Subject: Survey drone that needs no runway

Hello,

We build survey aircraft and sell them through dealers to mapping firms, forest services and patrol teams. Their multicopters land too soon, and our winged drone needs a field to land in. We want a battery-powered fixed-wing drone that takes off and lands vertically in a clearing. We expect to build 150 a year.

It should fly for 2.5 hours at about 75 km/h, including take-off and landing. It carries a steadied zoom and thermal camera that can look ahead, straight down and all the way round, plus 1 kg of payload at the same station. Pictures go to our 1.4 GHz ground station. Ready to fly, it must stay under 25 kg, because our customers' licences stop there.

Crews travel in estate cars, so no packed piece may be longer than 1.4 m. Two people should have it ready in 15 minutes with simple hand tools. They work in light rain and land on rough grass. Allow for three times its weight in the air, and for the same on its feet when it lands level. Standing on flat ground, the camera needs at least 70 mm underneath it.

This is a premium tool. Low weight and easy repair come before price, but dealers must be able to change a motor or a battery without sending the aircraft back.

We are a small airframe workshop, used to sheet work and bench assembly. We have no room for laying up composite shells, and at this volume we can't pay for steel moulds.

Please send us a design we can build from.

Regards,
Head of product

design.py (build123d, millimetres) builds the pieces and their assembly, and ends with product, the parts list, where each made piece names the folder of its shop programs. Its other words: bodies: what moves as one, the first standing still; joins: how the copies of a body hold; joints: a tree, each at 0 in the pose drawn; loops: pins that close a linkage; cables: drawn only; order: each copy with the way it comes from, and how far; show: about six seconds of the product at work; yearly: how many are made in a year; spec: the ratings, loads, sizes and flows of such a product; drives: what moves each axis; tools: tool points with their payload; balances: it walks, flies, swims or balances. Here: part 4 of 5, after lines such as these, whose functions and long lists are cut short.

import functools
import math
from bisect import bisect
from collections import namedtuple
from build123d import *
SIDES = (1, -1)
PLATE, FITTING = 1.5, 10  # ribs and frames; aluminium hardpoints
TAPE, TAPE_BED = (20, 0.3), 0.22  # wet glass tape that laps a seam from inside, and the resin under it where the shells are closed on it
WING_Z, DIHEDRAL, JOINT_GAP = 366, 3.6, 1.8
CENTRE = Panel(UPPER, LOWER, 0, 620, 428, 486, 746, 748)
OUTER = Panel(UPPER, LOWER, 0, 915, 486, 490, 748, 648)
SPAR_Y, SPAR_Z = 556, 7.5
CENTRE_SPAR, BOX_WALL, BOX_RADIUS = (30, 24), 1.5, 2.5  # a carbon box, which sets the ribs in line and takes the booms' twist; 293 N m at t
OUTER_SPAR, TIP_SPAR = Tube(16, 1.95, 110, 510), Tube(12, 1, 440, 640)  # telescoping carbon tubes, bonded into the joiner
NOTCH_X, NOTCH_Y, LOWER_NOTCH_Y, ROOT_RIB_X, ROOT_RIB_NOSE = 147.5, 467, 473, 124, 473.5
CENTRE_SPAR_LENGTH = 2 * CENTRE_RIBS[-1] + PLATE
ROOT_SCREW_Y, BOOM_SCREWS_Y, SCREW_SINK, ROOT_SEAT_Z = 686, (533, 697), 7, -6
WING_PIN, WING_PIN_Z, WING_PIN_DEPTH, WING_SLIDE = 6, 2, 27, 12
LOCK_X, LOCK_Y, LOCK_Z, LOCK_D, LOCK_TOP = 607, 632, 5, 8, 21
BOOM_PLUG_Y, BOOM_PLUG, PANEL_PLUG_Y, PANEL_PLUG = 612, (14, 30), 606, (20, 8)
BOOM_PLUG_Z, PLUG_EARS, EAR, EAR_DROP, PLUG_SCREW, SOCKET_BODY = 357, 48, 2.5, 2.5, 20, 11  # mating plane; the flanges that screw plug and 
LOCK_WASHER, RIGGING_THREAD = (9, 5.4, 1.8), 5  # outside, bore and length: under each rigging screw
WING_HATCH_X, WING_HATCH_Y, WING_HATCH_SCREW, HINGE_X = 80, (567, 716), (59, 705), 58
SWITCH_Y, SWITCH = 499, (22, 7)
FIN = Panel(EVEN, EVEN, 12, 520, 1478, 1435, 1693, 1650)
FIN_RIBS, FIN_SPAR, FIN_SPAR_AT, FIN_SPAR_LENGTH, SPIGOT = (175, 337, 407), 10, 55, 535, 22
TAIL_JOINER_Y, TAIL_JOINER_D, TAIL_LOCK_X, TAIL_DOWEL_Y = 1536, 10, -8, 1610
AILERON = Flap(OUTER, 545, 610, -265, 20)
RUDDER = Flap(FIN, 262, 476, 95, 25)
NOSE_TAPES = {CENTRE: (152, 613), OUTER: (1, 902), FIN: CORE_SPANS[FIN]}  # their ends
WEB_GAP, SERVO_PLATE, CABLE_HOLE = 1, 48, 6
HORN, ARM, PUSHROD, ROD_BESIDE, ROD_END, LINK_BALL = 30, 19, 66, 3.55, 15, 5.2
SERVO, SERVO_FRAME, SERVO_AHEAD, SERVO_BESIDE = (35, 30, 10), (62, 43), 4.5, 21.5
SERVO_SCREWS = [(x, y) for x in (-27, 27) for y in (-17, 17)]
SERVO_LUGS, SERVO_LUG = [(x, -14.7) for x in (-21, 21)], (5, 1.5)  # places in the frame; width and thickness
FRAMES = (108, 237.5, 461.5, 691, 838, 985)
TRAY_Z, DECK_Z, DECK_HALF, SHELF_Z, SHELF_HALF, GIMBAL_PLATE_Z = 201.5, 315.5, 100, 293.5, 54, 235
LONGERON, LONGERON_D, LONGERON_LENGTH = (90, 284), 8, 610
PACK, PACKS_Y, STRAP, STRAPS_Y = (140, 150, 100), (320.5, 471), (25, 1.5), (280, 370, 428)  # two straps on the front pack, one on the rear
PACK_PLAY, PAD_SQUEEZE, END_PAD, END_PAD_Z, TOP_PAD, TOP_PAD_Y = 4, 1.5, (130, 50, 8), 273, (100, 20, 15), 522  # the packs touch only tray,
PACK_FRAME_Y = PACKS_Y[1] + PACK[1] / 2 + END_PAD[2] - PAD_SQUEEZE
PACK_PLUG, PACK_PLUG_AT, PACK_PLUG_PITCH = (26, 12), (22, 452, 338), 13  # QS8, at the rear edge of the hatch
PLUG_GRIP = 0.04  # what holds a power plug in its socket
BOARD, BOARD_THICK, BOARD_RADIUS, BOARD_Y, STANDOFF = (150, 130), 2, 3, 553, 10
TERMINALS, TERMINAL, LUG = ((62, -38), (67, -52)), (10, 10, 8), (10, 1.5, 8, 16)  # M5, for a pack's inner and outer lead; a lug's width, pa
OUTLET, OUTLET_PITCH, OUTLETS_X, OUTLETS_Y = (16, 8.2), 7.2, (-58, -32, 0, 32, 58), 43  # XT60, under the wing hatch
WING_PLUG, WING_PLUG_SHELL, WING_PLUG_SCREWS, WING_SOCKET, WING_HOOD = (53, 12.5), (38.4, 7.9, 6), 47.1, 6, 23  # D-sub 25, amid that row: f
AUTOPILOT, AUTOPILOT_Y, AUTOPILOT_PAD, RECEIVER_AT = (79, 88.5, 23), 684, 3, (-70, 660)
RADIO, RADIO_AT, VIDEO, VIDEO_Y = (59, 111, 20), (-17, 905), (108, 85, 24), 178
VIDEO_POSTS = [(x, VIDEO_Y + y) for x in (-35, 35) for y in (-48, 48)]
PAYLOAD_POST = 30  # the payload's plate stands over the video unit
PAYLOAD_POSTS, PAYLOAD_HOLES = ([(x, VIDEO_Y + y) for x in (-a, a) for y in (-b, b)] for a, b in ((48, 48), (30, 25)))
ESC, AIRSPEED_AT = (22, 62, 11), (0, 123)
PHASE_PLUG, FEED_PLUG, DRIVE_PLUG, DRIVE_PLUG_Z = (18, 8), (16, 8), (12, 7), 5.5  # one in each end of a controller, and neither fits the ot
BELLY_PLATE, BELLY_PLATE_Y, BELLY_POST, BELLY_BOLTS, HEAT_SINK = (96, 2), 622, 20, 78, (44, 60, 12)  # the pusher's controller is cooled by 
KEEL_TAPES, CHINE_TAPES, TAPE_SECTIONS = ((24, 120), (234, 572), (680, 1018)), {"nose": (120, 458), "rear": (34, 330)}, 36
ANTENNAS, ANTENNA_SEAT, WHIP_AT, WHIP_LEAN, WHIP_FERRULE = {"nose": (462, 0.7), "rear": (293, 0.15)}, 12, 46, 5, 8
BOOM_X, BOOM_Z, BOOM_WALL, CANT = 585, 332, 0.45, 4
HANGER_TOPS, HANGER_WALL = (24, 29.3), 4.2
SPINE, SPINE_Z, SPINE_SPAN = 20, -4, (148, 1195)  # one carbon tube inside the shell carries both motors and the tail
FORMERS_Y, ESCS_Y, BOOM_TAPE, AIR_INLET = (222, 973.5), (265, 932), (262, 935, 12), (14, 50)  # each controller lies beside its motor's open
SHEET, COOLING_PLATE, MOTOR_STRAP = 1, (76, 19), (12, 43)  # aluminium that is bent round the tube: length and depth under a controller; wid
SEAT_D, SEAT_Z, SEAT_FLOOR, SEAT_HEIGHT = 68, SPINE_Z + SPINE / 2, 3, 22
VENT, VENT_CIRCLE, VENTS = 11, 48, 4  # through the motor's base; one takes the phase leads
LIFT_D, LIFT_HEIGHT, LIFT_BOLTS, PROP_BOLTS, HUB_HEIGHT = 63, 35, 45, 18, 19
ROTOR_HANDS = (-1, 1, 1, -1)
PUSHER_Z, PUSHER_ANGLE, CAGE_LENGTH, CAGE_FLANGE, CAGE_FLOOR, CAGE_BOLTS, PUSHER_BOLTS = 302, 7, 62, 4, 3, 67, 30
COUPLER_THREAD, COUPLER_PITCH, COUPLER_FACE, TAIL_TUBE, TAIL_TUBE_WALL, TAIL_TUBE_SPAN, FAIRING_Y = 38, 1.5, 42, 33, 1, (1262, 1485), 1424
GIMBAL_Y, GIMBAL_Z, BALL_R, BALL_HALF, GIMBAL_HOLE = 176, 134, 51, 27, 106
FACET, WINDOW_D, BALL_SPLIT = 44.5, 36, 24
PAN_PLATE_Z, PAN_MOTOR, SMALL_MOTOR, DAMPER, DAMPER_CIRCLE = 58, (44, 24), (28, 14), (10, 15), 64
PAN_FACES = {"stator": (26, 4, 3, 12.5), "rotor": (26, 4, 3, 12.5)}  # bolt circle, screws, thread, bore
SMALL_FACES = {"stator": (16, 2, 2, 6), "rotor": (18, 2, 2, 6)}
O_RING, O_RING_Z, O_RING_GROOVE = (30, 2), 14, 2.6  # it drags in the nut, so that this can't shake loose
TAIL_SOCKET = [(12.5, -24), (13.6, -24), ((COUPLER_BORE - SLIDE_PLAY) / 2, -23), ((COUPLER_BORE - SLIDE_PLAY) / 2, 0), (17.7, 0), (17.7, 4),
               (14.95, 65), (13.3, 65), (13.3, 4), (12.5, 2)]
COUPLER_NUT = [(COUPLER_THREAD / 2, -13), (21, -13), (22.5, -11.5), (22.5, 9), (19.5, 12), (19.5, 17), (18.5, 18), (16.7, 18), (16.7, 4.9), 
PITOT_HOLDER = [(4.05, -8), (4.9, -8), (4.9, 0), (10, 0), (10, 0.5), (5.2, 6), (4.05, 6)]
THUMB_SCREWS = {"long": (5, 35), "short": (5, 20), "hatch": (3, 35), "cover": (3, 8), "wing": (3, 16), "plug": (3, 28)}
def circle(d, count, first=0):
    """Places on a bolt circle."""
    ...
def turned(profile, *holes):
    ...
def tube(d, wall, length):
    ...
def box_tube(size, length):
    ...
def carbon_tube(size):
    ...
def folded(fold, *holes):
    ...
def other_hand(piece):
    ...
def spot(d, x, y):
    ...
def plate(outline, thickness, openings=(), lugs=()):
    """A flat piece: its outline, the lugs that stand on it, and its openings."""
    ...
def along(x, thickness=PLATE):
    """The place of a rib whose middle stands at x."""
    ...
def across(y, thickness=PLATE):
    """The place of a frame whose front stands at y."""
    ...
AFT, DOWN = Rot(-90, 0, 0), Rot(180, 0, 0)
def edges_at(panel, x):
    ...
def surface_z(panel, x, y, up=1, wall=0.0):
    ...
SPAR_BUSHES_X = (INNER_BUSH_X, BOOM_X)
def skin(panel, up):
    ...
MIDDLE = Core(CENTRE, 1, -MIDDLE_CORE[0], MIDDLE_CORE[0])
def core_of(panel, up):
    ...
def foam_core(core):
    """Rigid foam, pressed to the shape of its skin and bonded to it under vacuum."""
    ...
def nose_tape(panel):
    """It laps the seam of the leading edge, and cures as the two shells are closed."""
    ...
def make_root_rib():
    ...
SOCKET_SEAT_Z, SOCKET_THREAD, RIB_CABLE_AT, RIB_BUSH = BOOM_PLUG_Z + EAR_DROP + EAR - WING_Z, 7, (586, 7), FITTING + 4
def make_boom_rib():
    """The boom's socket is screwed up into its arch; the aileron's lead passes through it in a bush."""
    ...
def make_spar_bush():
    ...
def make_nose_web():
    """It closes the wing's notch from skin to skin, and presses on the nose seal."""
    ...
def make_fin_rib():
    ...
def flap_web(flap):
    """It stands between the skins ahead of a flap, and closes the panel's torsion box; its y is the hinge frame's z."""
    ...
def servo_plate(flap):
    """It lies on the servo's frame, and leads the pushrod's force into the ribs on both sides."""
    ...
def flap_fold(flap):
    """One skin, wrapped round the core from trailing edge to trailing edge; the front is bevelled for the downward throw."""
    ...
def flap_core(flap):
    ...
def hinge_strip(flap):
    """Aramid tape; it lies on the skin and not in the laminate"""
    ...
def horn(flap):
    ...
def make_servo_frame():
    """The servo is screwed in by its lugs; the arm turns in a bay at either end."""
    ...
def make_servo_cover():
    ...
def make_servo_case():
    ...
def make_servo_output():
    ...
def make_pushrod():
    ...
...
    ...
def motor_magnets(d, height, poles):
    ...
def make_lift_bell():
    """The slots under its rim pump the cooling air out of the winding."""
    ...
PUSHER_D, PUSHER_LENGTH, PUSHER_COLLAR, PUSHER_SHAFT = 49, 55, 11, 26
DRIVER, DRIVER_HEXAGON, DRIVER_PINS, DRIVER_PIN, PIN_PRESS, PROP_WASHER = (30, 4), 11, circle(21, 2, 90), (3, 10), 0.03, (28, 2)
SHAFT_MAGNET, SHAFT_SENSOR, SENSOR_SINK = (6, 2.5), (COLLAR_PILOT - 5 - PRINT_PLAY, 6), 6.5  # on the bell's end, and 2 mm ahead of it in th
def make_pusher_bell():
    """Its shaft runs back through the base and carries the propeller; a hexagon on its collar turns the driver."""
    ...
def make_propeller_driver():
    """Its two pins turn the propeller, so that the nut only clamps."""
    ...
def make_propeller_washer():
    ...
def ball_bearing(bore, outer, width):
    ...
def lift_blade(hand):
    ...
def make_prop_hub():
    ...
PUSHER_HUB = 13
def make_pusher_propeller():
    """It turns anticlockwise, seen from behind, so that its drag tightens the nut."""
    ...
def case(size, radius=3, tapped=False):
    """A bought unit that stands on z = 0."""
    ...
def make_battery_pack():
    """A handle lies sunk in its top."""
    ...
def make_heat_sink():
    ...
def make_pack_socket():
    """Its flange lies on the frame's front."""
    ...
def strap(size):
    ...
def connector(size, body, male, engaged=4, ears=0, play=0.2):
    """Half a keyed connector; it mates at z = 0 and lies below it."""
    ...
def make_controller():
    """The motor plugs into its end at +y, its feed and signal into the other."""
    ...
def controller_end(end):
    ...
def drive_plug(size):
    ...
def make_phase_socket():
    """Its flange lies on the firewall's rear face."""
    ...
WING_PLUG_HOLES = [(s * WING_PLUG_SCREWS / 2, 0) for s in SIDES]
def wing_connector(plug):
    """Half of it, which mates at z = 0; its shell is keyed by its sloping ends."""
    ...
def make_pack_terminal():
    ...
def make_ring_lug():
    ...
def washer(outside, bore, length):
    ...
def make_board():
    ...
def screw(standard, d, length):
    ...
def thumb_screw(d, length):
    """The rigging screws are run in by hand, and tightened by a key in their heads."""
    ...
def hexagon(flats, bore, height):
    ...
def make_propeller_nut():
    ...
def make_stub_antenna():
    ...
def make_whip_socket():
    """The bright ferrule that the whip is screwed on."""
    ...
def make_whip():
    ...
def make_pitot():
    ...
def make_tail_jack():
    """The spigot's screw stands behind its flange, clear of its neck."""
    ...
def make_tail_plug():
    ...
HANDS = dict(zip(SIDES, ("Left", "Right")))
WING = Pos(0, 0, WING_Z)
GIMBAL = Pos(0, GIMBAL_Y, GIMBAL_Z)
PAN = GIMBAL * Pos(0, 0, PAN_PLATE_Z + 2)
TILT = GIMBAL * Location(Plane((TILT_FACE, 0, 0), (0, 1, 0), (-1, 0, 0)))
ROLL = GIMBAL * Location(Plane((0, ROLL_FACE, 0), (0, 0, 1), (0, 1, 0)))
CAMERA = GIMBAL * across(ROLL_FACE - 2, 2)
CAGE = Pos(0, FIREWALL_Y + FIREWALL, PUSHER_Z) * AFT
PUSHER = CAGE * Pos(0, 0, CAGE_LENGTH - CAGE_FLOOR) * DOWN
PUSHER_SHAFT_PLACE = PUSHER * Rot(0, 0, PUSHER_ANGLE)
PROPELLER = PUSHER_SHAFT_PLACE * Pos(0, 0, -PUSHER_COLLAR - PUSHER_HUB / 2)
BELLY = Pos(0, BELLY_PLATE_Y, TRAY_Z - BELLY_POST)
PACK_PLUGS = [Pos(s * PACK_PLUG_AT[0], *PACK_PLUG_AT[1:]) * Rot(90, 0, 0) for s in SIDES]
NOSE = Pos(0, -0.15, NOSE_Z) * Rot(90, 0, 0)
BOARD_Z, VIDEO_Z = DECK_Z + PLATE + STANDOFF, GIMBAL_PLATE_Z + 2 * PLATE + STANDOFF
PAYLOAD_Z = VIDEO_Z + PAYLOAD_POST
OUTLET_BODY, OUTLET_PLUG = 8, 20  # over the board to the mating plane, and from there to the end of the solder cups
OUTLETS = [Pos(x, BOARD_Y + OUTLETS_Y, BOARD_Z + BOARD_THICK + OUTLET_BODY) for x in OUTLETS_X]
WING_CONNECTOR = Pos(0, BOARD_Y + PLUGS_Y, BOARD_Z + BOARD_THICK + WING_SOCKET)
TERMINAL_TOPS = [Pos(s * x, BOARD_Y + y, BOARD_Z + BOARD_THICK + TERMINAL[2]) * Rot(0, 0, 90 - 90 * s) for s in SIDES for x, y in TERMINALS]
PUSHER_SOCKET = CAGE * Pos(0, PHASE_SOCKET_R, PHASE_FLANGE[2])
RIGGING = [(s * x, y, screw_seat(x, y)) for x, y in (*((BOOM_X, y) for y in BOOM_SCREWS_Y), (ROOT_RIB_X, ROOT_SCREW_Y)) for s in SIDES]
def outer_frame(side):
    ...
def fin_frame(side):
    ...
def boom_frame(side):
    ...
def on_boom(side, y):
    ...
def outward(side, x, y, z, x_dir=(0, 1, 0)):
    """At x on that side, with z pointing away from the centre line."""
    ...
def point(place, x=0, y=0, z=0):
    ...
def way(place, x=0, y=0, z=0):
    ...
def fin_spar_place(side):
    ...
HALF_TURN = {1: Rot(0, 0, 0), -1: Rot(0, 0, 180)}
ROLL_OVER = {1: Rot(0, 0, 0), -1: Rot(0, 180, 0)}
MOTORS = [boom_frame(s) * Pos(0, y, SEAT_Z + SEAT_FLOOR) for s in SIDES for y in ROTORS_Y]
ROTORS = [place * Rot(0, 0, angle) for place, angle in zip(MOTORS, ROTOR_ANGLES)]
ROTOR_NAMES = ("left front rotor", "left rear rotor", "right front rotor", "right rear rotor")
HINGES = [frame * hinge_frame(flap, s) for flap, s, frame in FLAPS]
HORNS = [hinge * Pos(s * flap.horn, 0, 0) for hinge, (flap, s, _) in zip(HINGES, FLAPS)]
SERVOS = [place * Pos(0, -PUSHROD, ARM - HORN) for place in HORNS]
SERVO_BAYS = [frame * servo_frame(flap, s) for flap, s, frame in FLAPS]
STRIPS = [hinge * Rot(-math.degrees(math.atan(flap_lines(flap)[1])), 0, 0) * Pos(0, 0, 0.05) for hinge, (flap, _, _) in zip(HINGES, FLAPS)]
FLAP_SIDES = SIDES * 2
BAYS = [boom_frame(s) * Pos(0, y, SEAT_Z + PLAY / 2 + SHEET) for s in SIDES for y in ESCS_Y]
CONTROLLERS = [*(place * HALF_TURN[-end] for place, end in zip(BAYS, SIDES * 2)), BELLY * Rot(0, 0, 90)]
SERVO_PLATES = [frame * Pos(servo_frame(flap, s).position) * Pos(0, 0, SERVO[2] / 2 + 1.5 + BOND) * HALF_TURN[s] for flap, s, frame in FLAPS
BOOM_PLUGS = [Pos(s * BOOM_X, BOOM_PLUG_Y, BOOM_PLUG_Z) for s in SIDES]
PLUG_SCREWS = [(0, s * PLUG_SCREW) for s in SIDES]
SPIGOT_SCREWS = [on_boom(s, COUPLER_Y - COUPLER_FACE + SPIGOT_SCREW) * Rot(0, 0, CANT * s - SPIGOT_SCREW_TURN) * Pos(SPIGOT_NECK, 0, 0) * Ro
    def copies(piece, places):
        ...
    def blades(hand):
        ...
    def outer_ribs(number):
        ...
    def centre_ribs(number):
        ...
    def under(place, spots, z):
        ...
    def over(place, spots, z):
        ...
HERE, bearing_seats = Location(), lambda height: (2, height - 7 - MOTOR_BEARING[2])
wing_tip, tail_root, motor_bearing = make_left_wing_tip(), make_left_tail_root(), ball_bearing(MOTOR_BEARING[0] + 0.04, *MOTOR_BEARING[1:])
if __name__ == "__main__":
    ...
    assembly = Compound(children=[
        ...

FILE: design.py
        NOSE * turned(PITOT_HOLDER),  # Pitot holder-1
        NOSE * make_pitot(),  # Pitot tube-1
        whip_frame() * make_whip_mount(),  # Whip mount-1
        whip_frame() * WHIP_SEAT * make_whip_socket(),  # Whip socket-1
        whip_frame() * WHIP_SEAT * Pos(0, 0, WHIP_FERRULE) * make_whip(),  # Whip antenna-1
        *copies(make_stub_antenna(), [antenna_place(name) for name in ANTENNAS]),  # Stub antenna
        *copies(make_battery_pack(), [Pos(0, y, TRAY_Z + PLATE) for y in PACKS_Y]),  # Battery pack
        *copies(pad(END_PAD), [Pos(0, 0, END_PAD_Z) * across(y, END_PAD[2]) for y in (FRAMES[1] + PLATE, PACK_FRAME_Y - END_PAD[2])]),  # End pad
        Pos(0, TOP_PAD_Y, DECK_Z - TOP_PAD[2]) * pad(TOP_PAD),  # Top pad-1
        across(FRAMES[2] - END_PAD[2], END_PAD[2]) * make_pack_collar(),  # Pack collar-1
        *copies(make_pack_socket(), PACK_PLUGS),  # Pack socket
        *copies(connector(PACK_PLUG, 26, False, 10), [place * DOWN for place in PACK_PLUGS]),  # Pack plug
        *copies(strap(PACK), [Pos(0, y, TRAY_Z + PLATE) for y in STRAPS_Y]),  # Strap
        Pos(0, BOARD_Y, BOARD_Z) * make_board(),  # Power board-1
        *copies(connector(OUTLET, OUTLET_BODY, True, 7.5, play=-PLUG_GRIP), OUTLETS),  # Outlet socket
        *copies(connector(OUTLET, OUTLET_PLUG, False, 7.5), [place * DOWN for place in OUTLETS]),  # Outlet plug
        *copies(make_pack_terminal(), [place * Pos(0, 0, -TERMINAL[2]) for place in TERMINAL_TOPS]),  # Pack terminal
        *copies(make_ring_lug(), TERMINAL_TOPS),  # Ring lug
        *copies(washer(10, 5.3, 1), [place * Pos(0, 0, LUG[1]) for place in TERMINAL_TOPS]),  # Terminal washer
        *copies(screw("ISO7380", 5, 8), [place * Pos(0, 0, LUG[1] + 1) for place in TERMINAL_TOPS]),  # Terminal screw
        WING_CONNECTOR * wing_connector(False),  # Wing socket-1
        WING_CONNECTOR * wing_connector(True),  # Wing plug-1
        *copies(thumb_screw(*THUMB_SCREWS["plug"]), over(WING_CONNECTOR, WING_PLUG_HOLES, WING_HOOD)),  # Wing plug screw
        *copies(hexagon(5.5, 3, STANDOFF), over(HERE, board_screws(), DECK_Z + PLATE)),  # Board spacer
        *copies(screw("ISO7380", 3, 6), over(HERE, board_screws(), BOARD_Z + BOARD_THICK) + under(HERE, board_screws(), DECK_Z)),  # Board screw
        Pos(0, AUTOPILOT_Y, DECK_Z + PLATE) * make_autopilot_pad(),  # Autopilot pad-1
        Pos(0, AUTOPILOT_Y, DECK_Z + PLATE + AUTOPILOT_PAD) * case(AUTOPILOT),  # Autopilot-1
        Pos(*RECEIVER_AT, DECK_Z + PLATE) * case((55, 55, 13), 12),  # Satellite receiver-1
        Pos(*RADIO_AT, SHELF_Z + PLATE) * case(RADIO),  # Radio-1
        Pos(*RADIO_AT, SHELF_Z + PLATE) * strap(RADIO),  # Shelf strap-1
        Pos(0, VIDEO_Y, VIDEO_Z) * case(VIDEO, tapped=True),  # Video unit-1
        Pos(0, 0, VIDEO_Z - PLATE) * make_video_plate(),  # Video plate-1
        *copies(screw("ISO7380", 3, 8), under(HERE, unit_screws(VIDEO, 0, VIDEO_Y), VIDEO_Z - PLATE)),  # Unit screw
        *copies(hexagon(5.5, 3, STANDOFF), over(HERE, VIDEO_POSTS, GIMBAL_PLATE_Z + PLATE)),  # Video spacer
        *copies(screw("ISO7380", 3, 6), over(HERE, VIDEO_POSTS, VIDEO_Z) + under(HERE, VIDEO_POSTS, GIMBAL_PLATE_Z)),  # Spacer screw
        Pos(0, 0, PAYLOAD_Z) * make_payload_plate(),  # Payload plate-1
        *copies(hexagon(5.5, 3, PAYLOAD_POST), over(HERE, PAYLOAD_POSTS, VIDEO_Z)),  # Payload spacer
        *copies(screw("ISO7380", 3, 6), over(HERE, PAYLOAD_POSTS, PAYLOAD_Z + PLATE) + under(HERE, PAYLOAD_POSTS, VIDEO_Z - PLATE)),  # Payload screw
        Pos(*AIRSPEED_AT, GIMBAL_PLATE_Z + PLATE) * case((30, 20, 9)),  # Airspeed sensor-1
        *copies(make_controller(), CONTROLLERS),  # Motor controller
        *copies(drive_plug(PHASE_PLUG), [*(place * controller_end(1) for place in CONTROLLERS), PUSHER_SOCKET * DOWN]),  # Phase plug
        *copies(drive_plug(FEED_PLUG), [place * controller_end(-1) for place in CONTROLLERS]),  # Feed plug
        PUSHER_SOCKET * make_phase_socket(),  # Phase socket-1
        BELLY * Pos(0, 0, -BELLY_PLATE[1]) * make_belly_plate(),  # Belly plate-1
        BELLY * Pos(0, 0, -BELLY_PLATE[1]) * DOWN * make_heat_sink(),  # Heat sink-1
        *copies(hexagon(5.5, 3, BELLY_POST), over(HERE, belly_screws(), TRAY_Z - BELLY_POST)),  # Belly spacer
        *copies(screw("ISO7380", 3, 8), over(HERE, belly_screws(), TRAY_Z + PLATE) + under(HERE, belly_screws(), TRAY_Z - BELLY_POST - BELLY_PLATE[1])),  # Belly screw
        CAGE * make_pusher_cage(),  # Pusher cage-1
        GIMBAL * outward(1, BALL_HALF + IDLER_AXLE[0][1], 0, 0) * make_lead_bush(LEAD_BUSH[2]),  # Lead bush-1
        *copies(make_lead_bush(RIB_BUSH), [WING * outward(s, BOOM_X - RIB_BUSH / 2, *RIB_CABLE_AT) for s in SIDES]),  # Rib bush
        *copies(screw("ISO4762", 3, 8), over(CAGE, circle(CAGE_BOLTS, 4, 45), CAGE_FLANGE)),  # Cage screw
        PUSHER * motor_base(PUSHER_D, PUSHER_LENGTH, PUSHER_BOLTS, 6, circle(35, 4)),  # Pusher base-1
        PUSHER * wound_stator(23, PUSHER_D - 7.2, 9, PUSHER_LENGTH - 8, 12),  # Pusher stator-1
        PUSHER * motor_magnets(PUSHER_D, PUSHER_LENGTH, 14),  # Pusher magnet ring-1
        PUSHER_SHAFT_PLACE * make_pusher_bell(),  # Pusher bell-1
        PUSHER_SHAFT_PLACE * Pos(0, 0, PUSHER_LENGTH) * turned(pin_profile(*SHAFT_MAGNET, 0.2)),  # Shaft magnet-1
        *copies(motor_bearing, [PUSHER * Pos(0, 0, z) for z in bearing_seats(PUSHER_LENGTH)]),  # Pusher bearing
        PROPELLER * make_pusher_propeller(),  # Pusher propeller-1
        PROPELLER * Pos(0, 0, PUSHER_HUB / 2) * make_propeller_driver(),  # Propeller driver-1
        *copies(turned(pin_profile(*DRIVER_PIN, 0.3)), over(PROPELLER, DRIVER_PINS, PUSHER_HUB / 2 + DRIVER[1] - DRIVER_PIN[1])),  # Driver pin
        PROPELLER * Pos(0, 0, -PUSHER_HUB / 2) * DOWN * make_propeller_washer(),  # Propeller washer-1
        PROPELLER * Pos(0, 0, -PUSHER_HUB / 2 - PROP_WASHER[1]) * DOWN * make_propeller_nut(),  # Propeller nut-1
        WING * skin(CENTRE, 1),  # Centre upper skin-1
        WING * skin(CENTRE, -1),  # Centre lower skin-1
        WING * foam_core(core_of(CENTRE, 1)),  # Left centre upper core-1
        WING * other_hand(foam_core(core_of(CENTRE, 1))),  # Right centre upper core-1
        WING * foam_core(core_of(CENTRE, -1)),  # Left centre lower core-1
        WING * other_hand(foam_core(core_of(CENTRE, -1))),  # Right centre lower core-1
        WING * foam_core(MIDDLE),  # Middle core-1
        WING * nose_tape(CENTRE),  # Left centre nose tape-1
        WING * other_hand(nose_tape(CENTRE)),  # Right centre nose tape-1
        outward(1, -CENTRE_SPAR_LENGTH / 2, SPAR_Y, WING_Z + SPAR_Z) * box_tube(CENTRE_SPAR, CENTRE_SPAR_LENGTH),  # Centre spar-1
        *copies(make_spar_bush(), [outward(s, x - FITTING / 2, SPAR_Y, WING_Z + SPAR_Z) for s in SIDES for x in SPAR_BUSHES_X]),  # Spar bush
        *copies(make_root_rib(), [WING * along(s * ROOT_RIB_X, FITTING) for s in SIDES]),  # Root rib
        *copies(make_boom_rib(), [WING * along(s * BOOM_X, FITTING) for s in SIDES]),  # Boom rib
        *centre_ribs(0),  # Centre rib A
        *centre_ribs(1),  # Centre rib B
        *centre_ribs(2),  # Centre rib C
        *centre_ribs(3),  # Centre rib D
        WING * across(ROOT_RIB_NOSE - PLATE) * make_nose_web(),  # Nose web-1
        *copies(turned(pin_profile(WING_PIN, 40)), [WING * Pos(s * ROOT_RIB_X, FRAMES[2] - 3, WING_PIN_Z) * AFT for s in SIDES]),  # Wing pin
        *copies(make_lock_block(), [WING * Pos(s * LOCK_X, LOCK_Y, LOCK_Z) for s in SIDES]),  # Lock block
        *copies(screw("ISO4762", 3, 20), [WING * Pos(s * LOCK_X, LOCK_Y, LOCK_TOP) for s in SIDES]),  # Lock screw
        WING * make_wing_hatch(),  # Wing hatch-1
        WING * make_wing_sill(),  # Wing sill-1
        WING * make_wing_gasket(),  # Wing hatch gasket-1
        *copies(hinge_leaf(-1), [WING * Pos(s * HINGE_X, 0, 0) for s in SIDES]),  # Fixed hinge leaf
        *copies(hinge_leaf(1), [WING * Pos(s * HINGE_X, 0, 0) for s in SIDES]),  # Moving hinge leaf
        WING * Pos(0, SWITCH_Y, surface_z(CENTRE, 0, SWITCH_Y) - 9) * case((*SWITCH, 10), 2),  # Arming switch-1
        *copies(thumb_screw(*THUMB_SCREWS["long"]), [WING * Pos(x, y, z + LOCK_WASHER[2]) for x, y, z in RIGGING[:2]]),  # Long thumb screw
        *copies(thumb_screw(*THUMB_SCREWS["short"]), [WING * Pos(x, y, z + LOCK_WASHER[2]) for x, y, z in RIGGING[2:]]),  # Thumb screw
        *copies(washer(*LOCK_WASHER), [WING * Pos(*at) for at in RIGGING]),  # Lock washer
        *copies(connector(BOOM_PLUG, SOCKET_BODY, False, 7, PLUG_EARS), [place * DOWN for place in BOOM_PLUGS]),  # Boom socket
        *copies(connector(BOOM_PLUG, 14, True, 7, PLUG_EARS), BOOM_PLUGS),  # Boom plug
        *copies(screw("ISO7380", 3, 8), [at for place in BOOM_PLUGS for at in under(place, PLUG_SCREWS, EAR_DROP)]),  # Socket screw
        *copies(screw("ISO7380", 3, 6), [at for place in BOOM_PLUGS for at in over(place, PLUG_SCREWS, -EAR_DROP)]),  # Plug screw
        *copies(make_plug_seat(), [Pos(s * BOOM_X, BOOM_PLUG_Y, BOOM_Z) * HALF_TURN[s] for s in SIDES]),  # Plug seat
        *copies(turned([(1.5, -4), (2, -4), (2, 0), (1.5, 0)]), [at for place in BOOM_PLUGS for at in over(place, PLUG_SCREWS, -EAR_DROP - EAR)]),  # Seat insert
        *copies(connector(PANEL_PLUG, 12, False), [outward(s, CENTRE.x1 - 1, PANEL_PLUG_Y, WING_Z + SPAR_Z) for s in SIDES]),  # Panel socket
        *copies(connector(PANEL_PLUG, 18, True), [outward(s, CENTRE.x1 - 1, PANEL_PLUG_Y, WING_Z + SPAR_Z) * DOWN for s in SIDES]),  # Panel plug
        outer_frame(1) * skin(OUTER, 1),  # Left upper skin-1
        outer_frame(1) * skin(OUTER, -1),  # Left lower skin-1
        outer_frame(-1) * other_hand(skin(OUTER, 1)),  # Right upper skin-1
        outer_frame(-1) * other_hand(skin(OUTER, -1)),  # Right lower skin-1
        outer_frame(1) * wing_tip,  # Left wing tip-1
        outer_frame(-1) * other_hand(wing_tip),  # Right wing tip-1
        *copies(make_wing_joiner(), [outer_frame(s) * Pos(0, SPAR_Y, SPAR_Z) * HALF_TURN[s] for s in SIDES]),  # Wing joiner
        *copies(carbon_tube(OUTER_SPAR), [outer_frame(s) * outward(s, OUTER_SPAR.start, SPAR_Y, SPAR_Z) for s in SIDES]),  # Outer spar
        *copies(carbon_tube(TIP_SPAR), [outer_frame(s) * outward(s, TIP_SPAR.start, SPAR_Y, SPAR_Z) for s in SIDES]),  # Tip spar
        *copies(locking_pin(*LOCK_PIN), [outward(s, LOCK_X - LOCK_PIN[2], LOCK_Y, WING_Z + LOCK_Z, (0, 0, 1)) for s in SIDES]),  # Lock pin
        *outer_ribs(0),  # Wing rib A
        *outer_ribs(1),  # Wing rib B
        *outer_ribs(2),  # Wing rib C
        *outer_ribs(3),  # Wing rib D
        *outer_ribs(4),  # Wing rib E
        *outer_ribs(5),  # Wing rib F
        *outer_ribs(6),  # Wing rib G
        outer_frame(1) * foam_core(core_of(OUTER, 1)),  # Left upper core-1
        outer_frame(-1) * other_hand(foam_core(core_of(OUTER, 1))),  # Right upper core-1
        outer_frame(1) * foam_core(core_of(OUTER, -1)),  # Left lower core-1
        outer_frame(-1) * other_hand(foam_core(core_of(OUTER, -1))),  # Right lower core-1
        outer_frame(1) * nose_tape(OUTER),  # Left nose tape-1
        outer_frame(-1) * other_hand(nose_tape(OUTER)),  # Right nose tape-1
        *copies(flap_web(AILERON), [hinge * across(-WEB_GAP - PLATE) for hinge in HINGES[:2]]),  # Aileron web
        *copies(flap_web(RUDDER), [hinge * across(-WEB_GAP - PLATE) for hinge in HINGES[2:]]),  # Tail web
        *copies(servo_plate(AILERON), SERVO_PLATES[:2]),  # Wing servo plate
        *copies(servo_plate(RUDDER), SERVO_PLATES[2:]),  # Tail servo plate
        *copies(folded(flap_fold(AILERON)), HINGES[:2]),  # Aileron
        *copies(flap_core(AILERON), HINGES[:2]),  # Aileron core
        *copies(folded(flap_fold(RUDDER)), HINGES[2:]),  # Ruddervator
        *copies(flap_core(RUDDER), HINGES[2:]),  # Ruddervator core
        *copies(hinge_strip(AILERON), STRIPS[:2]),  # Aileron hinge strip
        *copies(hinge_strip(RUDDER), STRIPS[2:]),  # Tail hinge strip
        *copies(horn(AILERON), HORNS[:2]),  # Aileron horn
        *copies(horn(RUDDER), HORNS[2:]),  # Tail horn
        *copies(turned([(1, -3), (1.5, -3), (1.5, 0), (1, 0)]), [place * outward(-s, 1.5, 0, -HORN) for place, s in zip(HORNS, FLAP_SIDES)]),  # Horn insert
        *copies(make_servo_frame(), SERVO_BAYS),  # Servo frame
        *copies(make_servo_cover(), [place * Pos(0, 0, -SERVO[2] / 2 - 0.5) * ROLL_OVER[s] * Pos(0, 0, -0.5) for place, s in zip(SERVO_BAYS, FLAP_SIDES)]),  # Servo cover
        *copies(screw("TAPPING", 2.2, 6.5), [at for place in SERVO_BAYS for at in under(place, SERVO_SCREWS, -SERVO[2] / 2 - 1)]),  # Servo screw
        *copies(screw("TAPPING", 2.2, 6.5), [at for place in SERVO_BAYS for at in under(place, SERVO_LUGS, -SERVO_LUG[1] / 2)]),  # Lug screw
        *copies(make_servo_case(), [place * ROLL_OVER[s] for place, s in zip(SERVOS, FLAP_SIDES)]),  # Servo
        *copies(make_servo_output(), [place * HALF_TURN[s] for place, s in zip(SERVOS, FLAP_SIDES)]),  # Servo arm
        *copies(make_rod_end(), [place * Pos(-s * ROD_BESIDE, y, -HORN) * HALF_TURN[end] for place, s in zip(HORNS, FLAP_SIDES) for y, end in ((-PUSHROD, 1), (0, -1))]),  # Rod end
        *copies(make_link_ball(), [place * Pos(-s * ROD_BESIDE, y, -HORN) for place, s in zip(HORNS, FLAP_SIDES) for y in (-PUSHROD, 0)]),  # Link ball
        *copies(hexagon(4, 2, 1.6), [place * Pos(-s * ROD_BESIDE, y, -HORN) * AFT for place, s in zip(HORNS, FLAP_SIDES) for y in (ROD_END - PUSHROD, -ROD_END - 1.6)]),  # Rod nut
        *copies(make_pushrod(), [place * Pos(-s * ROD_BESIDE, -7, -HORN) * AFT for place, s in zip(HORNS, FLAP_SIDES)]),  # Pushrod
        *copies(screw("ISO4762", 2, 8), [place * outward(-s, ROD_BESIDE + 2.05, y, -HORN) for place, s in zip(HORNS, FLAP_SIDES) for y in (-PUSHROD, 0)]),  # Link screw
        *copies(boom_shell(1), [boom_frame(s) for s in SIDES]),  # Boom upper half
        *copies(boom_shell(-1), [boom_frame(s) for s in SIDES]),  # Boom lower half
        *copies(boom_former(FORMERS_Y[0]), [boom_frame(s) * across(FORMERS_Y[0]) for s in SIDES]),  # Front boom former
        *copies(boom_former(FORMERS_Y[1]), [boom_frame(s) * across(FORMERS_Y[1]) for s in SIDES]),  # Rear boom former
        *copies(make_boom_tape(), [boom_frame(s) * ROLL_OVER[flank] for s in SIDES for flank in SIDES]),  # Boom tape
        *copies(box_tube((SPINE, SPINE), SPINE_SPAN[1] - SPINE_SPAN[0]), [boom_frame(s) * Pos(0, SPINE_SPAN[0], SPINE_Z) * AFT for s in SIDES]),  # Boom spine
        *copies(folded(COOLING_FOLD), [place * Rot(0, 0, 90) for place in BAYS]),  # Cooling plate
        *copies(hanger(HANGER_TOPS[0]), [Pos(s * BOOM_X, BOOM_SCREWS_Y[0], BOOM_Z) * HALF_TURN[s] * across(-FITTING / 2, FITTING) for s in SIDES]),  # Front hanger
        *copies(hanger(HANGER_TOPS[1]), [Pos(s * BOOM_X, BOOM_SCREWS_Y[1], BOOM_Z) * HALF_TURN[s] * across(-FITTING / 2, FITTING) for s in SIDES]),  # Rear hanger
        *copies(make_grommet(), [place * Pos(VENT_CIRCLE / 2, 0, 0) for place in MOTORS]),  # Grommet

        *copies(make_motor_seat(), [place * Pos(0, 0, -SEAT_FLOOR) for place in MOTORS]),  # Motor seat
        *copies(make_motor_strap(), [place * Pos(0, y, -SEAT_FLOOR) * Rot(0, 0, 90) * DOWN for place in MOTORS for y in STRAP_BOLTS]),  # Motor strap
        *copies(screw("ISO7380", 4, 10), [at for place in MOTORS for at in under(place, circle(LIFT_BOLTS, 4, 45), -SEAT_FLOOR - SHEET)]),  # Motor screw
        *copies(screw("ISO7380", 4, 10), under(PUSHER, circle(PUSHER_BOLTS, 4, 45), -CAGE_FLOOR)),  # Pusher screw
        *copies(motor_base(LIFT_D, LIFT_HEIGHT, LIFT_BOLTS, VENT, circle(VENT_CIRCLE, VENTS)), MOTORS),  # Lift base
        *copies(wound_stator(23, LIFT_D - 7.2, 9, LIFT_HEIGHT - 8, 18), MOTORS),  # Lift stator
        *copies(motor_bearing, [place * Pos(0, 0, z) for place in MOTORS for z in bearing_seats(LIFT_HEIGHT)]),  # Lift bearing
        *copies(motor_magnets(LIFT_D, LIFT_HEIGHT, 24), ROTORS),  # Lift magnet ring
        *copies(make_lift_bell(), ROTORS),  # Lift bell
        *copies(make_prop_hub(), [place * Pos(0, 0, LIFT_HEIGHT) for place in ROTORS]),  # Propeller hub
        *copies(lift_blade(-1), blades(-1)),  # Clockwise blade
        *copies(lift_blade(1), blades(1)),  # Anticlockwise blade
        *copies(screw("ISO4762", 3, 20), [at for place in ROTORS for at in over(place, circle(PROP_BOLTS, 2, 90), LIFT_HEIGHT + 15)]),  # Hub screw
        *copies(make_boom_spigot(), [on_boom(s, COUPLER_Y - COUPLER_FACE) * Rot(0, 0, CANT * s) for s in SIDES]),  # Boom spigot
        *copies(screw("ISO7380", 3, 6), SPIGOT_SCREWS),  # Spigot screw
        *copies(make_tail_socket(), [on_boom(s, COUPLER_Y) for s in SIDES]),  # Tail socket
        *copies(make_coupler_nut(), [on_boom(s, COUPLER_Y) for s in SIDES]),  # Coupler nut
        *copies(make_o_ring(), [on_boom(s, COUPLER_Y + O_RING_Z) for s in SIDES]),  # Drag ring
        *copies(make_tail_jack(), [on_boom(s, COUPLER_Y + TAIL_SOCKET[0][1]) for s in SIDES]),  # Tail jack
        *copies(make_tail_plug(), [on_boom(s, COUPLER_Y + TAIL_SOCKET[0][1]) for s in SIDES]),  # Tail plug
        *copies(make_tail_tube(), [on_boom(s, TAIL_TUBE_SPAN[0]) for s in SIDES]),  # Tail tube
        *copies(screw("ISO7380", 3, 6), [outward(1, s * BOOM_X + TAIL_TUBE / 2, TUBE_SCREW_Y, BOOM_Z) for s in SIDES]),  # Tube screw
        fin_frame(1) * skin(FIN, 1),  # Left tail upper skin-1
        fin_frame(1) * skin(FIN, -1),  # Left tail lower skin-1
        fin_frame(-1) * other_hand(skin(FIN, 1)),  # Right tail upper skin-1
        fin_frame(-1) * other_hand(skin(FIN, -1)),  # Right tail lower skin-1
        fin_frame(1) * tail_root,  # Left tail root-1
        fin_frame(-1) * other_hand(tail_root),  # Right tail root-1
        Pos(0, 0, TAIL_Z) * tail_top(1),  # Left tail top-1
        Pos(0, 0, TAIL_Z) * tail_top(-1),  # Right tail top-1
        *copies(tube(FIN_SPAR, 1, FIN_SPAR_LENGTH), [fin_spar_place(s) for s in SIDES]),  # Tail spar
        *copies(make_fin_rib(), [fin_frame(s) * Pos(0, edges_at(FIN, x)[0] - edges_at(FIN, FIN_RIBS[0])[0], 0) * along(s * x) for s in SIDES for x in FIN_RIBS]),  # Tail rib
        fin_frame(1) * foam_core(core_of(FIN, 1)),  # Left tail upper core-1
        fin_frame(-1) * other_hand(foam_core(core_of(FIN, 1))),  # Right tail upper core-1
        fin_frame(1) * foam_core(core_of(FIN, -1)),  # Left tail lower core-1
        fin_frame(-1) * other_hand(foam_core(core_of(FIN, -1))),  # Right tail lower core-1
        fin_frame(1) * nose_tape(FIN),  # Left tail nose tape-1
        fin_frame(-1) * other_hand(nose_tape(FIN)),  # Right tail nose tape-1
        outward(1, -TAIL_JOINER[1] / 2, TAIL_JOINER_Y, TAIL_Z, (0, 0, 1)) * locking_pin(*TAIL_JOINER),  # Tail joiner-1
        outward(1, -20, TAIL_DOWEL_Y, TAIL_Z) * turned(pin_profile(5, 40)),  # Tail dowel-1
        Pos(TAIL_LOCK_X, TAIL_JOINER_Y, TAIL_Z + 12) * screw("ISO4762", 3, 16),  # Tail screw-1
        PAN * Pos(0, 0, PAN_MOTOR[1]) * make_gimbal_base(),  # Gimbal base-1
        *copies(make_damper(), over(PAN, circle(DAMPER_CIRCLE, 4, 45), PAN_MOTOR[1] + 2)),  # Damper
        *copies(screw("ISO7380", 3, 6), under(PAN, circle(DAMPER_CIRCLE, 4, 45), PAN_MOTOR[1]) + over(Pos(0, GIMBAL_Y, 0), circle(DAMPER_CIRCLE, 4, 45), GIMBAL_PLATE_Z + PLATE)),  # Damper screw
        PAN * gimbal_stator(*PAN_MOTOR, *PAN_FACES["stator"]),  # Pan stator-1
        PAN * gimbal_rotor(*PAN_MOTOR, *PAN_FACES["rotor"]),  # Pan rotor-1
        PAN * Pos(0, 0, 6) * turned(pin_profile(12.4, 18)),  # Slip ring-1
        *copies(screw("ISO7380", 3, 6), over(PAN, circle(26, 4), PAN_MOTOR[1] + 2) + under(PAN, circle(26, 4, 45), -2)),  # Pan screw
        PAN * Pos(0, 0, -2) * make_pan_plate(),  # Pan plate-1
        GIMBAL * yoke(1),  # Left yoke-1
        GIMBAL * yoke(-1),  # Right yoke-1
        *copies(screw("TAPPING", 2.9, 16), [GIMBAL * outward(-1, 6, y, z) for y, z in YOKE_SCREWS]),  # Yoke screw
        GIMBAL * outward(1, CHEEK + IDLER_SLEEVE[3][1], 0, 0) * DOWN * turned(IDLER_SLEEVE),  # Idler sleeve-1
        GIMBAL * outward(1, CHEEK, 0, 0) * ball_bearing(13.4, 19, 5),  # Idler outer ring-1
        GIMBAL * outward(1, CHEEK, 0, 0) * ball_bearing(10, 12.9, 5),  # Idler inner ring-1
        *copies(gimbal_stator(*SMALL_MOTOR, *SMALL_FACES["stator"]), (TILT, ROLL)),  # Gimbal stator
        *copies(gimbal_rotor(*SMALL_MOTOR, *SMALL_FACES["rotor"]), (TILT, ROLL)),  # Gimbal rotor
        *copies(screw("ISO4762", 2, 6), [*(at for place, wall in ((TILT, 2.5), (ROLL, 2)) for at in over(place, circle(16, 2), SMALL_MOTOR[1] + 3) + under(place, circle(18, 2, 90), -wall)), *under(CAMERA, CAMERA_SCREWS, 0)]),  # Gimbal screw
        GIMBAL * outward(1, BALL_HALF, 0, 0) * turned(IDLER_AXLE),  # Idler axle-1
        GIMBAL * make_ball(),  # Ball-1
        GIMBAL * make_ball_back(),  # Ball back-1
        *copies(screw("TAPPING", 2.2, 9.5), [GIMBAL * Pos(x, BALL_SPLIT + 3, z) * AFT for x, z in BACK_SCREWS]),  # Ball screw
        GIMBAL * across(-FACET, 1.5) * plate(spot(WINDOW_D, 0, 0), 1.5),  # Window-1
        CAMERA * make_camera_plate(),  # Camera plate-1
        CAMERA * Pos(0, 0, 2) * make_camera(),  # Camera-1
    ])


# ---------------------------------------------------------------- product
def named(piece, *numbers):
    return [f"{piece}-{n}" for n in numbers]


def each(piece, count, first=1):
    return named(piece, *range(first, first + count))


def ones(*pieces, n=1):
    return [f"{piece}-{n}" for piece in pieces]


def glued(these, those):
    return [[a, b, "glue"] for a in ([these] if isinstance(these, str) else these) for b in ([those] if isinstance(those, str) else those)]


def made(material, finish, *pieces):
    return {piece: {"folder": piece.lower().replace(" ", "_"), "material": material, "finish": finish} for piece in pieces}


def unit(name, finish, grams, material="plastic", **more):
    return {"bought": name, "finish": finish, "grams": grams, "material": material, **more}


def carbon(size, length, finish="#2a2a2c plastic"):
    """A tube that is sold cut to length; size: diameter and wall, or width, height and wall."""
    *outside, wall = size
    girth = math.pi * (outside[0] - wall) if len(outside) == 1 else 2 * sum(outside) - 8 * BOX_RADIUS + math.pi * (2 * BOX_RADIUS - wall)
    return unit(f"roll-wrapped carbon tube {' x '.join(f'{v:g}' for v in size)}, {length:g} long", finish, round(girth * wall * length * CARBON_DENSITY), "carbon fibre")


def glass_tape(span, width=TAPE[0]):
    return unit(f"woven glass tape {width} mm, laid in epoxy", "#dfe3d2 plastic", round((span[1] - span[0]) * width * TAPE[1] * GLASS_DENSITY, 1), "glass fibre")


def tapped(d, spots, z0, z1):
    return [{"male": False, "d": d, "pitch": {2: 0.4, 3: 0.5, 4: 0.7}[d], "from": [x, y, z0], "to": [x, y, z1]} for x, y in spots]


def thumb(kind):
    d, length = THUMB_SCREWS[kind]
    name = f"knurled screw M5x{length} with hexagon socket, A4-80" if d == 5 else f"knurled thumb screw M{d}x{length} with nylon locking patch"
    return unit(name, "stainless steel", 12 if d == 5 else 3, "stainless steel", threads=[{"male": True, "d": d, "pitch": 0.8 if d == 5 else 0.5, "from": [0, 0, 0], "to": [0, 0, -length]}])


def thread(d, pitch, start, end, male=False):
    return {"male": male, "d": d, "pitch": pitch, "from": list(start), "to": list(end)}


def put(these, come=(0, 0, 1), travel=60):
    return {"put": [these] if isinstance(these, str) else these, "from": list(come), "travel": travel}


def group(name, *steps):
    return {"group": name, "steps": [{"put": steps[0]}, *steps[1:]]}


def cable(d, finish, *points, bodies=None, bend=5):
    """A cable along a row of corners, which are rounded to a radius of so many diameters."""
    p, bodies = [Vector(q) for q in points], bodies or ["frame"] * len(points)
    ways = [(b - a).normalized() for a, b in zip(p, p[1:])]
    through = [(bodies[0], p[0], ways[0])]
    for k in range(1, len(p) - 1):
        room = min((p[k] - p[k - 1]).length * (0.9 if k == 1 else 0.48), (p[k + 1] - p[k]).length * (0.9 if k == len(p) - 2 else 0.48))
        leg = min(room, max(bend * d * math.tan(math.radians(ways[k - 1].get_angle(ways[k]) / 2)), (bend - 1) * d))
        through += [(bodies[k], p[k] - ways[k - 1] * leg, ways[k - 1]), (bodies[k], p[k] + ways[k] * leg, ways[k])]
    through.append((bodies[-1], p[-1], ways[-1]))
    return {"d": d, "finish": finish, "through": [[body, [round(v, 2) for v in at], [round(v, 4) for v in heading]] for body, at, heading in through]}


PAINT, ALU, BLACK = "#cfcbc6 paint", "aluminium 6061-T6", "#1d1d20 paint"
CARBON_DENSITY, GLASS_DENSITY = 0.00155, 0.0017  # grams a cubic millimetre, with the resin
RED_LEAD, BLACK_LEAD = "red rubber", "black rubber"
UP, UNDER, AHEAD, BEHIND, LEFT, RIGHT = (0, 0, 1), (0, 0, -1), (0, -1, 0), (0, 1, 0), (1, 0, 0), (-1, 0, 0)
POD_FRAMES = ("Nose frame", "Gimbal frame", "Front wing frame", "Rear wing frame", "Leg frame", "Tail frame")
CENTRE_RIB_NAMES, WING_RIB_NAMES = [f"Centre rib {c}" for c in "ABCD"], [f"Wing rib {c}" for c in "ABCDEFG"]
BEARER_NAMES = [f"Leg bearer {c}" for c in "ABC"]
PANEL_NAMES = {CENTRE: "centre ", OUTER: "", FIN: "tail "}
CORE_NAMES = {(panel, side): [f"{hand} {name}{face} core" for face in ("upper", "lower")] for panel, name in PANEL_NAMES.items() for side, hand in HANDS.items()}
NOSE_TAPE_NAMES = {(panel, side): f"{hand} {name}nose tape" for panel, name in PANEL_NAMES.items() for side, hand in HANDS.items()}
KEEL_NAMES, CHINE_NAMES = [f"{part} keel tape" for part in ("Nose", "Middle", "Tail")], [[f"{hand} {part} chine tape" for part in CHINE_TAPES] for hand in HANDS.values()]
HALVES, DECKS = ones("Left pod half", "Right pod half"), ones("Nose deck", "Rear deck")
LIFT_MOTOR, PUSHER_MOTOR = "brushless outrunner motor 6320, 190 rpm/V, 44 V 2.5 kW", "brushless outrunner motor 4240, 200 rpm/V, 44 V 2.3 kW"
LIFT_PROPELLER, WING_SERVO = "folding propeller 21 x 9 inch", "digital wing servo 10 mm, 7.4 V, metal gears, 1 N m"
PAN_UNIT, SMALL_UNIT = "hollow-shaft gimbal motor 4008, 24 V, with encoder and driver", "hollow-shaft gimbal motor 2206, 24 V, with encoder and driver"

pieces = {
    **made("PC", PAINT, "Left pod half", "Right pod half", "Nose deck", "Rear deck", "Front hatch", "Rear cover", "Wing hatch", "Centre upper skin", "Centre lower skin", "Boom upper half", "Boom lower half",
           *(f"{hand} {panel}{face} skin" for hand in HANDS.values() for panel in ("", "tail ") for face in ("upper", "lower")), "Aileron", "Ruddervator", "Servo cover"),
    **made("PA12", PAINT, *(f"{hand} {piece}" for hand in HANDS.values() for piece in ("wing tip", "tail root", "tail top", "root fairing", "yoke")), "Ball", "Ball back"),
    **made("foam", "white foam", "Middle core", "Aileron core", "Ruddervator core", *(name for names in CORE_NAMES.values() for name in names)),
    **made("PA12", "white plastic", "Hatch tongue", "Lock block", "Servo frame", "Front antenna pad", "Left latch plate", "Right latch plate", "Wing sill", "Plug seat"),
    **made("PA12", PAINT, "Tail collar"), **made("PA12", "black paint", "Whip mount", "Aileron horn", "Tail horn"),
    **made("phenolic laminate", "#2a2a2c plastic", *POD_FRAMES, *BEARER_NAMES, *CENTRE_RIB_NAMES, *WING_RIB_NAMES, "Tail rib", "Nose web", "Front boom former", "Rear boom former", "Battery tray", "Avionics deck", "Rear shelf", "Gimbal plate", "Hatch frame",
           "Pack frame", "Video plate", "Payload plate", "Wing servo plate", "Tail servo plate", "Aileron web", "Tail web", "Rear antenna pad"),
    **made("aluminium 7075-T6", "aluminium", "Wing joiner", "Lock pin", "Tail joiner"), **made("aluminium 5052-H32", "aluminium", "Cooling plate", "Motor strap"),
    **made("aluminium 7075-T6", PAINT, "Leg"), **made(ALU, PAINT, "Pitot holder"),
    **made(ALU, "aluminium", "Root rib", "Boom rib", "Wing block", "Pin plate", "Front hanger", "Rear hanger", "Leg block", "Front leg spacer", "Rear leg spacer",
           "Belly plate", "Sill nut", "Hatch post", "Wing hatch bush", "Gimbal base", "Pan plate", "Camera plate", "Idler axle", "Idler sleeve", "Pusher cage", "Propeller driver", "Propeller washer"),
    **made(ALU, "#77777b anodised aluminium", "Boom spigot", "Spar bush"), **made(ALU, "#1d1d20 anodised aluminium", "Tail socket", "Coupler nut"),
    **made(ALU, BLACK, "Firewall", "Motor seat"),
    "Centre spar": carbon((*CENTRE_SPAR, BOX_WALL), CENTRE_SPAR_LENGTH), "Boom spine": carbon((SPINE, SPINE, BOX_WALL), SPINE_SPAN[1] - SPINE_SPAN[0]),
    **{name: carbon(size[:2], size.end - size.start) for name, size in (("Outer spar", OUTER_SPAR), ("Tip spar", TIP_SPAR))},
    "Tail spar": carbon((FIN_SPAR, 1), FIN_SPAR_LENGTH), "Longeron": carbon((LONGERON_D, 1), LONGERON_LENGTH), "Tail tube": carbon((TAIL_TUBE, TAIL_TUBE_WALL), TAIL_TUBE_SPAN[1] - TAIL_TUBE_SPAN[0], BLACK),
    **{name: glass_tape(span) for names, spans in ((KEEL_NAMES, KEEL_TAPES), *((names, CHINE_TAPES.values()) for names in CHINE_NAMES)) for name, span in zip(names, spans)},
    **{name: glass_tape(NOSE_TAPES[panel]) for (panel, _), name in NOSE_TAPE_NAMES.items()}, "Boom tape": glass_tape(BOOM_TAPE[:2], BOOM_TAPE[2]),
    **{name: {**piece, "flexible": True} for name, piece in made("fabric", "#cfcbc6 plastic", "Aileron hinge strip", "Tail hinge strip").items()},
    **made("foam", "black foam", "Autopilot pad", "End pad", "Top pad", "Pack collar", "Nose seal", "Rear seal"),
    **made("FR4", "green", "Power board"),
    **{name: {"bought": size} for size, names in {
        "ISO7380 M3x6": ["Board screw", "Tube screw", "Damper screw", "Pan screw", "Spacer screw", "Plug screw", "Spigot screw", "Pin plate screw", "Payload screw"], "ISO7380 M3x8": ["Unit screw", "Socket screw", "Belly screw"],
        "ISO7380 M4x10": ["Pusher screw", "Collar screw", "Motor screw"], "ISO7380 M4x25": ["Front leg screw"], "ISO7380 M4x35": ["Rear leg screw"], "ISO4762 M3x8": ["Cage screw"], "ISO4762 M3x16": ["Tail screw"],
        "ISO4762 M3x20": ["Lock screw", "Hub screw"], "ISO4762 M2x8": ["Link screw"], "ISO4762 M2x6": ["Gimbal screw"], "TAPPING 2.2x6.5": ["Servo screw", "Lug screw", "Latch screw"],
        "ISO7380 M3x10": ["Wing block screw"], "ISO7380 M5x8": ["Terminal screw"], "ISO7089 M5": ["Terminal washer"], "ISO2338 3x10": ["Driver pin"], "INSERT M3x4": ["Seat insert"],
        "TAPPING 2.2x9.5": ["Ball screw"], "TAPPING 2.9x16": ["Yoke screw"], "ISO7040 M8": ["Propeller nut"], "ISO2338 6x40": ["Wing pin"], "ISO2338 5x40": ["Tail dowel"], f"ROD M2x{PUSHROD - 14}": ["Pushrod"],
        "MAGNET 12x3": ["Hatch magnet"], "ORING 30x2": ["Drag ring"], "ISO4032 M2": ["Rod nut"], "INSERT M2x3": ["Horn insert"], "BEARING 6800": ["Idler outer ring", "Idler inner ring"]}.items() for name in names},
    "Long thumb screw": thumb("long"), "Thumb screw": thumb("short"), "Hatch screw": thumb("hatch"), "Cover screw": thumb("cover"), "Wing hatch screw": thumb("wing"), "Wing plug screw": thumb("plug"),
    "Lock washer": unit("wedge-lock washer pair M5, captive on its screw", "stainless steel", 0.6, "stainless steel"),
    "Leg rubber": unit("EPDM rubber washer 12 x 7 x 2.5, 70 Shore A", "black rubber", 0.2, "rubber"), "Leg washer": unit("large washer M4, ISO 7093", "stainless steel", 0.8, "stainless steel"),
    **{name: unit("hexagon spacer M3 x 10, tapped through", "brass", 2, "brass", threads=tapped(3, [(0, 0)], 0, STANDOFF)) for name in ("Board spacer", "Video spacer")},
    "Belly spacer": unit("hexagon spacer M3 x 20, tapped through", "aluminium", 1, "aluminium", threads=tapped(3, [(0, 0)], 0, BELLY_POST)),
    "Payload spacer": unit("hexagon spacer M3 x 30, tapped through", "aluminium", 1.5, "aluminium", threads=tapped(3, [(0, 0)], 0, PAYLOAD_POST)),
    "Heat sink": unit("extruded heat sink 44 x 60 x 12, 0.8 K/W at 20 m/s", "aluminium", 28, "aluminium"),
    **{f"{hand} saddle seal": unit("closed-cell EPDM foam sealing tape 15 x 6, self-adhesive", "black foam", 3, "foam") for hand in HANDS.values()},
    "Wing hatch gasket": unit("closed-cell foam sealing tape 4.5 x 2, self-adhesive", "black foam", 1, "foam"),
    "Pitot tube": unit("pitot-static tube 8 mm", "light grey paint", 12, "aluminium"),
    "Whip antenna": unit("whip antenna 1.4 GHz", "black plastic", 12, threads=[thread(6, 0.75, (0, 0, 0), (0, 0, 5.5))]),
    "Whip socket": unit("bulkhead antenna socket", "chrome", 5, "brass", threads=[thread(6, 0.75, (0, 0, WHIP_FERRULE + 5), (0, 0, WHIP_FERRULE), True)]),
    "Stub antenna": unit("helical satellite antenna L1/L2", "black plastic", 19),
    "Battery pack": unit("solid-state lithium battery pack 12S 44.4 V 25 Ah with handle, 150 A fuse, protection board and thermistor", "dark blue plastic", 4200),
    "Pack socket": unit("QS8 anti-spark panel socket, 110 A, 300 A at peak", "black plastic", 22), "Pack plug": unit("QS8 anti-spark plug, 110 A, 300 A at peak", "black plastic", 20),
    "Outlet socket": unit("XT60 board socket, 60 A", "yellow plastic", 4), "Outlet plug": unit("XT60 plug with sheath, 60 A", "yellow plastic", 4),
    "Pack terminal": unit("solder-in power terminal with M5 thread, 85 A", "tin", 5, "brass", threads=[thread(5, 0.8, (0, 0, TERMINAL[2]), (0, 0, 0))]),
    "Ring lug": unit("crimped ring lug M5 for 8 AWG, with sleeve", "tin", 4, "copper"),
    "Wing socket": unit("D-sub 25 board socket with M3 screw locks, 5 A a pin", "tin", 12, threads=tapped(3, WING_PLUG_HOLES, 0, -WING_SOCKET)), "Wing plug": unit("D-sub 25 plug with low hood, 5 A a pin", "black plastic", 18),
    "Phase plug": unit("keyed motor plug, 3 x 60 A", "black plastic", 4), "Phase socket": unit("keyed motor panel socket, 3 x 60 A", "black plastic", 5), "Feed plug": unit("keyed plug, 2 x 60 A and 2 signals", "yellow plastic", 4),
    "Strap": unit("hook-and-loop battery strap 25 mm", "black fabric", 12, "fabric", flexible=True), "Shelf strap": unit("hook-and-loop strap 25 x 250", "black fabric", 5, "fabric", flexible=True),
    "Autopilot": unit("triple-redundant autopilot with two supply inputs, 12 V 8 W", BLACK, 86, "aluminium"),
    "Satellite receiver": unit("dual-antenna RTK satellite receiver 5 V 1 W", "black plastic", 41),
    "Radio": unit("video and data radio 1.4 GHz, 12 V 10 W", "aluminium", 124, "aluminium"),
    "Video unit": unit("video processing unit 24 V 6 W", BLACK, 152, "aluminium", threads=tapped(3, unit_screws(VIDEO, 0, 0), 0, 7)),
    "Airspeed sensor": unit("differential pressure airspeed sensor 5 V", "black plastic", 9),
    "Shaft sensor": unit("potted magnetic angle sensor 5 V, round", "black plastic", 5), "Shaft magnet": unit("disc magnet 6 x 2.5, magnetised across its diameter", "chrome", 0.5, "steel"),
    "Arming switch": unit("sealed arming switch with status lamp", "black plastic", 4),
    "Motor controller": unit("brushless motor controller 12S 60 A with keyed sockets", BLACK, 52, "aluminium"),
    "Grommet": unit("rubber sleeve grommet 11 x 10", "black rubber", 1, "rubber"), "Lead bush": unit("nylon cable bush 7 x 9.5", "black plastic", 0.2), "Rib bush": unit("nylon cable bush 7 x 14", "black plastic", 0.3),
    **{name: unit("nylon hatch hinge 12 mm", "#e6e0d2 plastic", 0.5) for name in ("Fixed hinge leaf", "Moving hinge leaf")},
    "Boom socket": unit("flanged blind-mate socket, 4 x 60 A and 6 signals", "yellow plastic", 9), "Boom plug": unit("flanged blind-mate plug with 1 mm of float, 4 x 60 A and 6 signals", "yellow plastic", 11),
    "Panel socket": unit("blind-mate socket with 0.5 mm of float, 3 pins 5 A", "black plastic", 2), "Panel plug": unit("blind-mate plug, 3 pins 5 A", "black plastic", 3),
    "Tail jack": unit("round keyed socket, 3 pins 5 A", "black plastic", 6), "Tail plug": unit("round keyed plug, 3 pins 5 A", "black plastic", 5),
    "Lift base": unit(LIFT_MOTOR, BLACK, 50, "aluminium", threads=tapped(4, circle(LIFT_BOLTS, 4, 45), 0, 7)), "Lift stator": unit(LIFT_MOTOR, "copper", 170, "copper"),
    "Lift bearing": unit(LIFT_MOTOR, "steel", 7, "steel"), "Lift magnet ring": unit(LIFT_MOTOR, "blackened steel", 75, "steel"),
    "Lift bell": unit(LIFT_MOTOR, "aluminium", 48, "aluminium", threads=tapped(3, circle(PROP_BOLTS, 2, 90), LIFT_HEIGHT, LIFT_HEIGHT - 5.8)),
    "Pusher base": unit(PUSHER_MOTOR, BLACK, 38, "aluminium", threads=tapped(4, circle(PUSHER_BOLTS, 4, 45), 0, 7)), "Pusher stator": unit(PUSHER_MOTOR, "copper", 230, "copper"),
    "Pusher bearing": unit(PUSHER_MOTOR, "steel", 7, "steel"), "Pusher magnet ring": unit(PUSHER_MOTOR, "blackened steel", 112, "steel"),
    "Pusher bell": unit(PUSHER_MOTOR, "blackened steel", 59, "steel", threads=[thread(8, 1.25, (0, 0, -PUSHER_COLLAR - PUSHER_SHAFT), (0, 0, -PUSHER_COLLAR - 10), True)]),
    "Propeller hub": unit(LIFT_PROPELLER, BLACK, 24, "aluminium"), "Clockwise blade": unit(LIFT_PROPELLER, "#55585f plastic", 21), "Anticlockwise blade": unit(LIFT_PROPELLER, "#55585f plastic", 21),
    "Pusher propeller": unit("reverse-pitch propeller 19 x 10 inch, drilled for two drive pins", "#4a4746 plastic", 62),
    "Servo": unit(WING_SERVO, BLACK, 24, "aluminium"), "Servo arm": unit(WING_SERVO, "aluminium", 3, "aluminium", threads=[thread(2, 0.4, (-1.5, 0, -ARM), (1.5, 0, -ARM))]),
    "Rod end": unit("ball link M2", "black plastic", 1, threads=[thread(2, 0.4, (0, ROD_END, 0), (0, 6, 0))]), "Link ball": unit("ball link M2", "brass", 0.4, "brass"),
    "Damper": unit("rubber bobbin damper 10 x 15, M3", "black rubber", 3, "rubber", threads=tapped(3, [(0, 0)], 0, 5) + tapped(3, [(0, 0)], DAMPER[1], DAMPER[1] - 5)),
    "Pan stator": unit(PAN_UNIT, BLACK, 60, "aluminium", threads=tapped(3, circle(26, 4), PAN_MOTOR[1], PAN_MOTOR[1] - 5)),
    "Pan rotor": unit(PAN_UNIT, BLACK, 38, "aluminium", threads=tapped(3, circle(26, 4, 45), 0, 4.5)),
    "Gimbal stator": unit(SMALL_UNIT, BLACK, 18, "aluminium", threads=tapped(2, circle(16, 2), SMALL_MOTOR[1], SMALL_MOTOR[1] - 4)),
    "Gimbal rotor": unit(SMALL_UNIT, BLACK, 12, "aluminium", threads=tapped(2, circle(18, 2, 90), 0, 4.5)),
    "Slip ring": unit("capsule slip ring 12.4 mm, 12 x 2 A", "black plastic", 8),
    "Window": unit("multispectral window 36 x 1.5, dark coated", "#17171c plastic", 6, "glass"),
    "Camera": unit("zoom and thermal camera module 24 V 5 W", "black plastic", 115, threads=tapped(2, CAMERA_SCREWS, 0, 6)),
}
COUPLER_THREADS = {"Boom spigot": thread(COUPLER_THREAD, COUPLER_PITCH, (0, 0, COUPLER_FACE), (0, 0, 27), True), "Coupler nut": thread(COUPLER_THREAD, COUPLER_PITCH, (0, 0, COUPLER_NUT[0][1]), (0, 0, 0))}
for name, planned in COUPLER_THREADS.items():
    pieces[name]["threads"] = [planned]

bodies = {"frame": [],
          "pusher": ones("Pusher bell", "Pusher magnet ring", "Shaft magnet", "Pusher propeller", "Propeller driver", "Propeller washer", "Propeller nut") + each("Driver pin", 2),
          "pan": ones("Pan rotor", "Pan plate", "Left yoke", "Right yoke", "Idler sleeve", "Idler outer ring", "Gimbal stator") + each("Pan screw", 4, 5) + each("Yoke screw", 2) + each("Gimbal screw", 2),
          "tilt": ones("Ball", "Ball back", "Window", "Idler axle", "Idler inner ring", "Gimbal rotor") + ["Gimbal stator-2", "Lead bush-1"] + each("Gimbal screw", 4, 3) + each("Ball screw", 2),
          "roll": ones("Camera", "Camera plate") + ["Gimbal rotor-2"] + each("Gimbal screw", 4, 7)}
joints = [{"name": "pusher", "type": "hinge", "on": "frame", "moves": "pusher", "at": point(PUSHER), "axis": way(PUSHER, z=-1)},
          {"name": "pan", "type": "hinge", "on": "frame", "moves": "pan", "at": point(GIMBAL), "axis": UP},
          {"name": "tilt", "type": "hinge", "on": "pan", "moves": "tilt", "at": point(GIMBAL), "axis": LEFT, "range": [-45, 135]},
          {"name": "roll", "type": "hinge", "on": "tilt", "moves": "roll", "at": point(GIMBAL), "axis": BEHIND, "range": [-60, 60]}]
drives = [{"joint": "pusher", "by": ones("Pusher stator", "Pusher magnet ring"), "rated": 1.8, "peak": 2.8, "speed": 43200},
          {"joint": "pan", "by": ones("Pan stator", "Pan rotor"), "rated": 0.1, "peak": 0.2, "speed": 120},
          *({"joint": name, "by": ones("Gimbal stator", "Gimbal rotor", n=n), "rated": 0.03, "peak": 0.05, "speed": 120} for n, name in ((1, "tilt"), (2, "roll")))]
loops, PROPELLERS = [], []
for n, (name, place, hand) in enumerate(zip(ROTOR_NAMES, MOTORS, ROTOR_HANDS), 1):
    PROPELLERS.append([f"Propeller hub-{n}", *each("Clockwise blade" if hand < 0 else "Anticlockwise blade", 2, 2 * ROTOR_HANDS[:n].count(hand) - 1)])
    bodies[name] = ones("Lift bell", "Lift magnet ring", n=n) + PROPELLERS[-1] + each("Hub screw", 2, 2 * n - 1)
    joints.append({"name": name, "type": "hinge", "on": "frame", "moves": name, "at": point(place), "axis": way(place, z=hand)})
    drives.append({"joint": name, "by": ones("Lift stator", "Lift magnet ring", n=n), "rated": 1.7, "peak": 3, "speed": 43200})
SURFACES = [[f"{piece}-{n}" for piece in names] for names in (("Aileron", "Aileron core", "Aileron horn", "Aileron hinge strip", "Aileron web"), ("Ruddervator", "Ruddervator core", "Tail horn", "Tail hinge strip", "Tail web")) for n in (1, 2)]
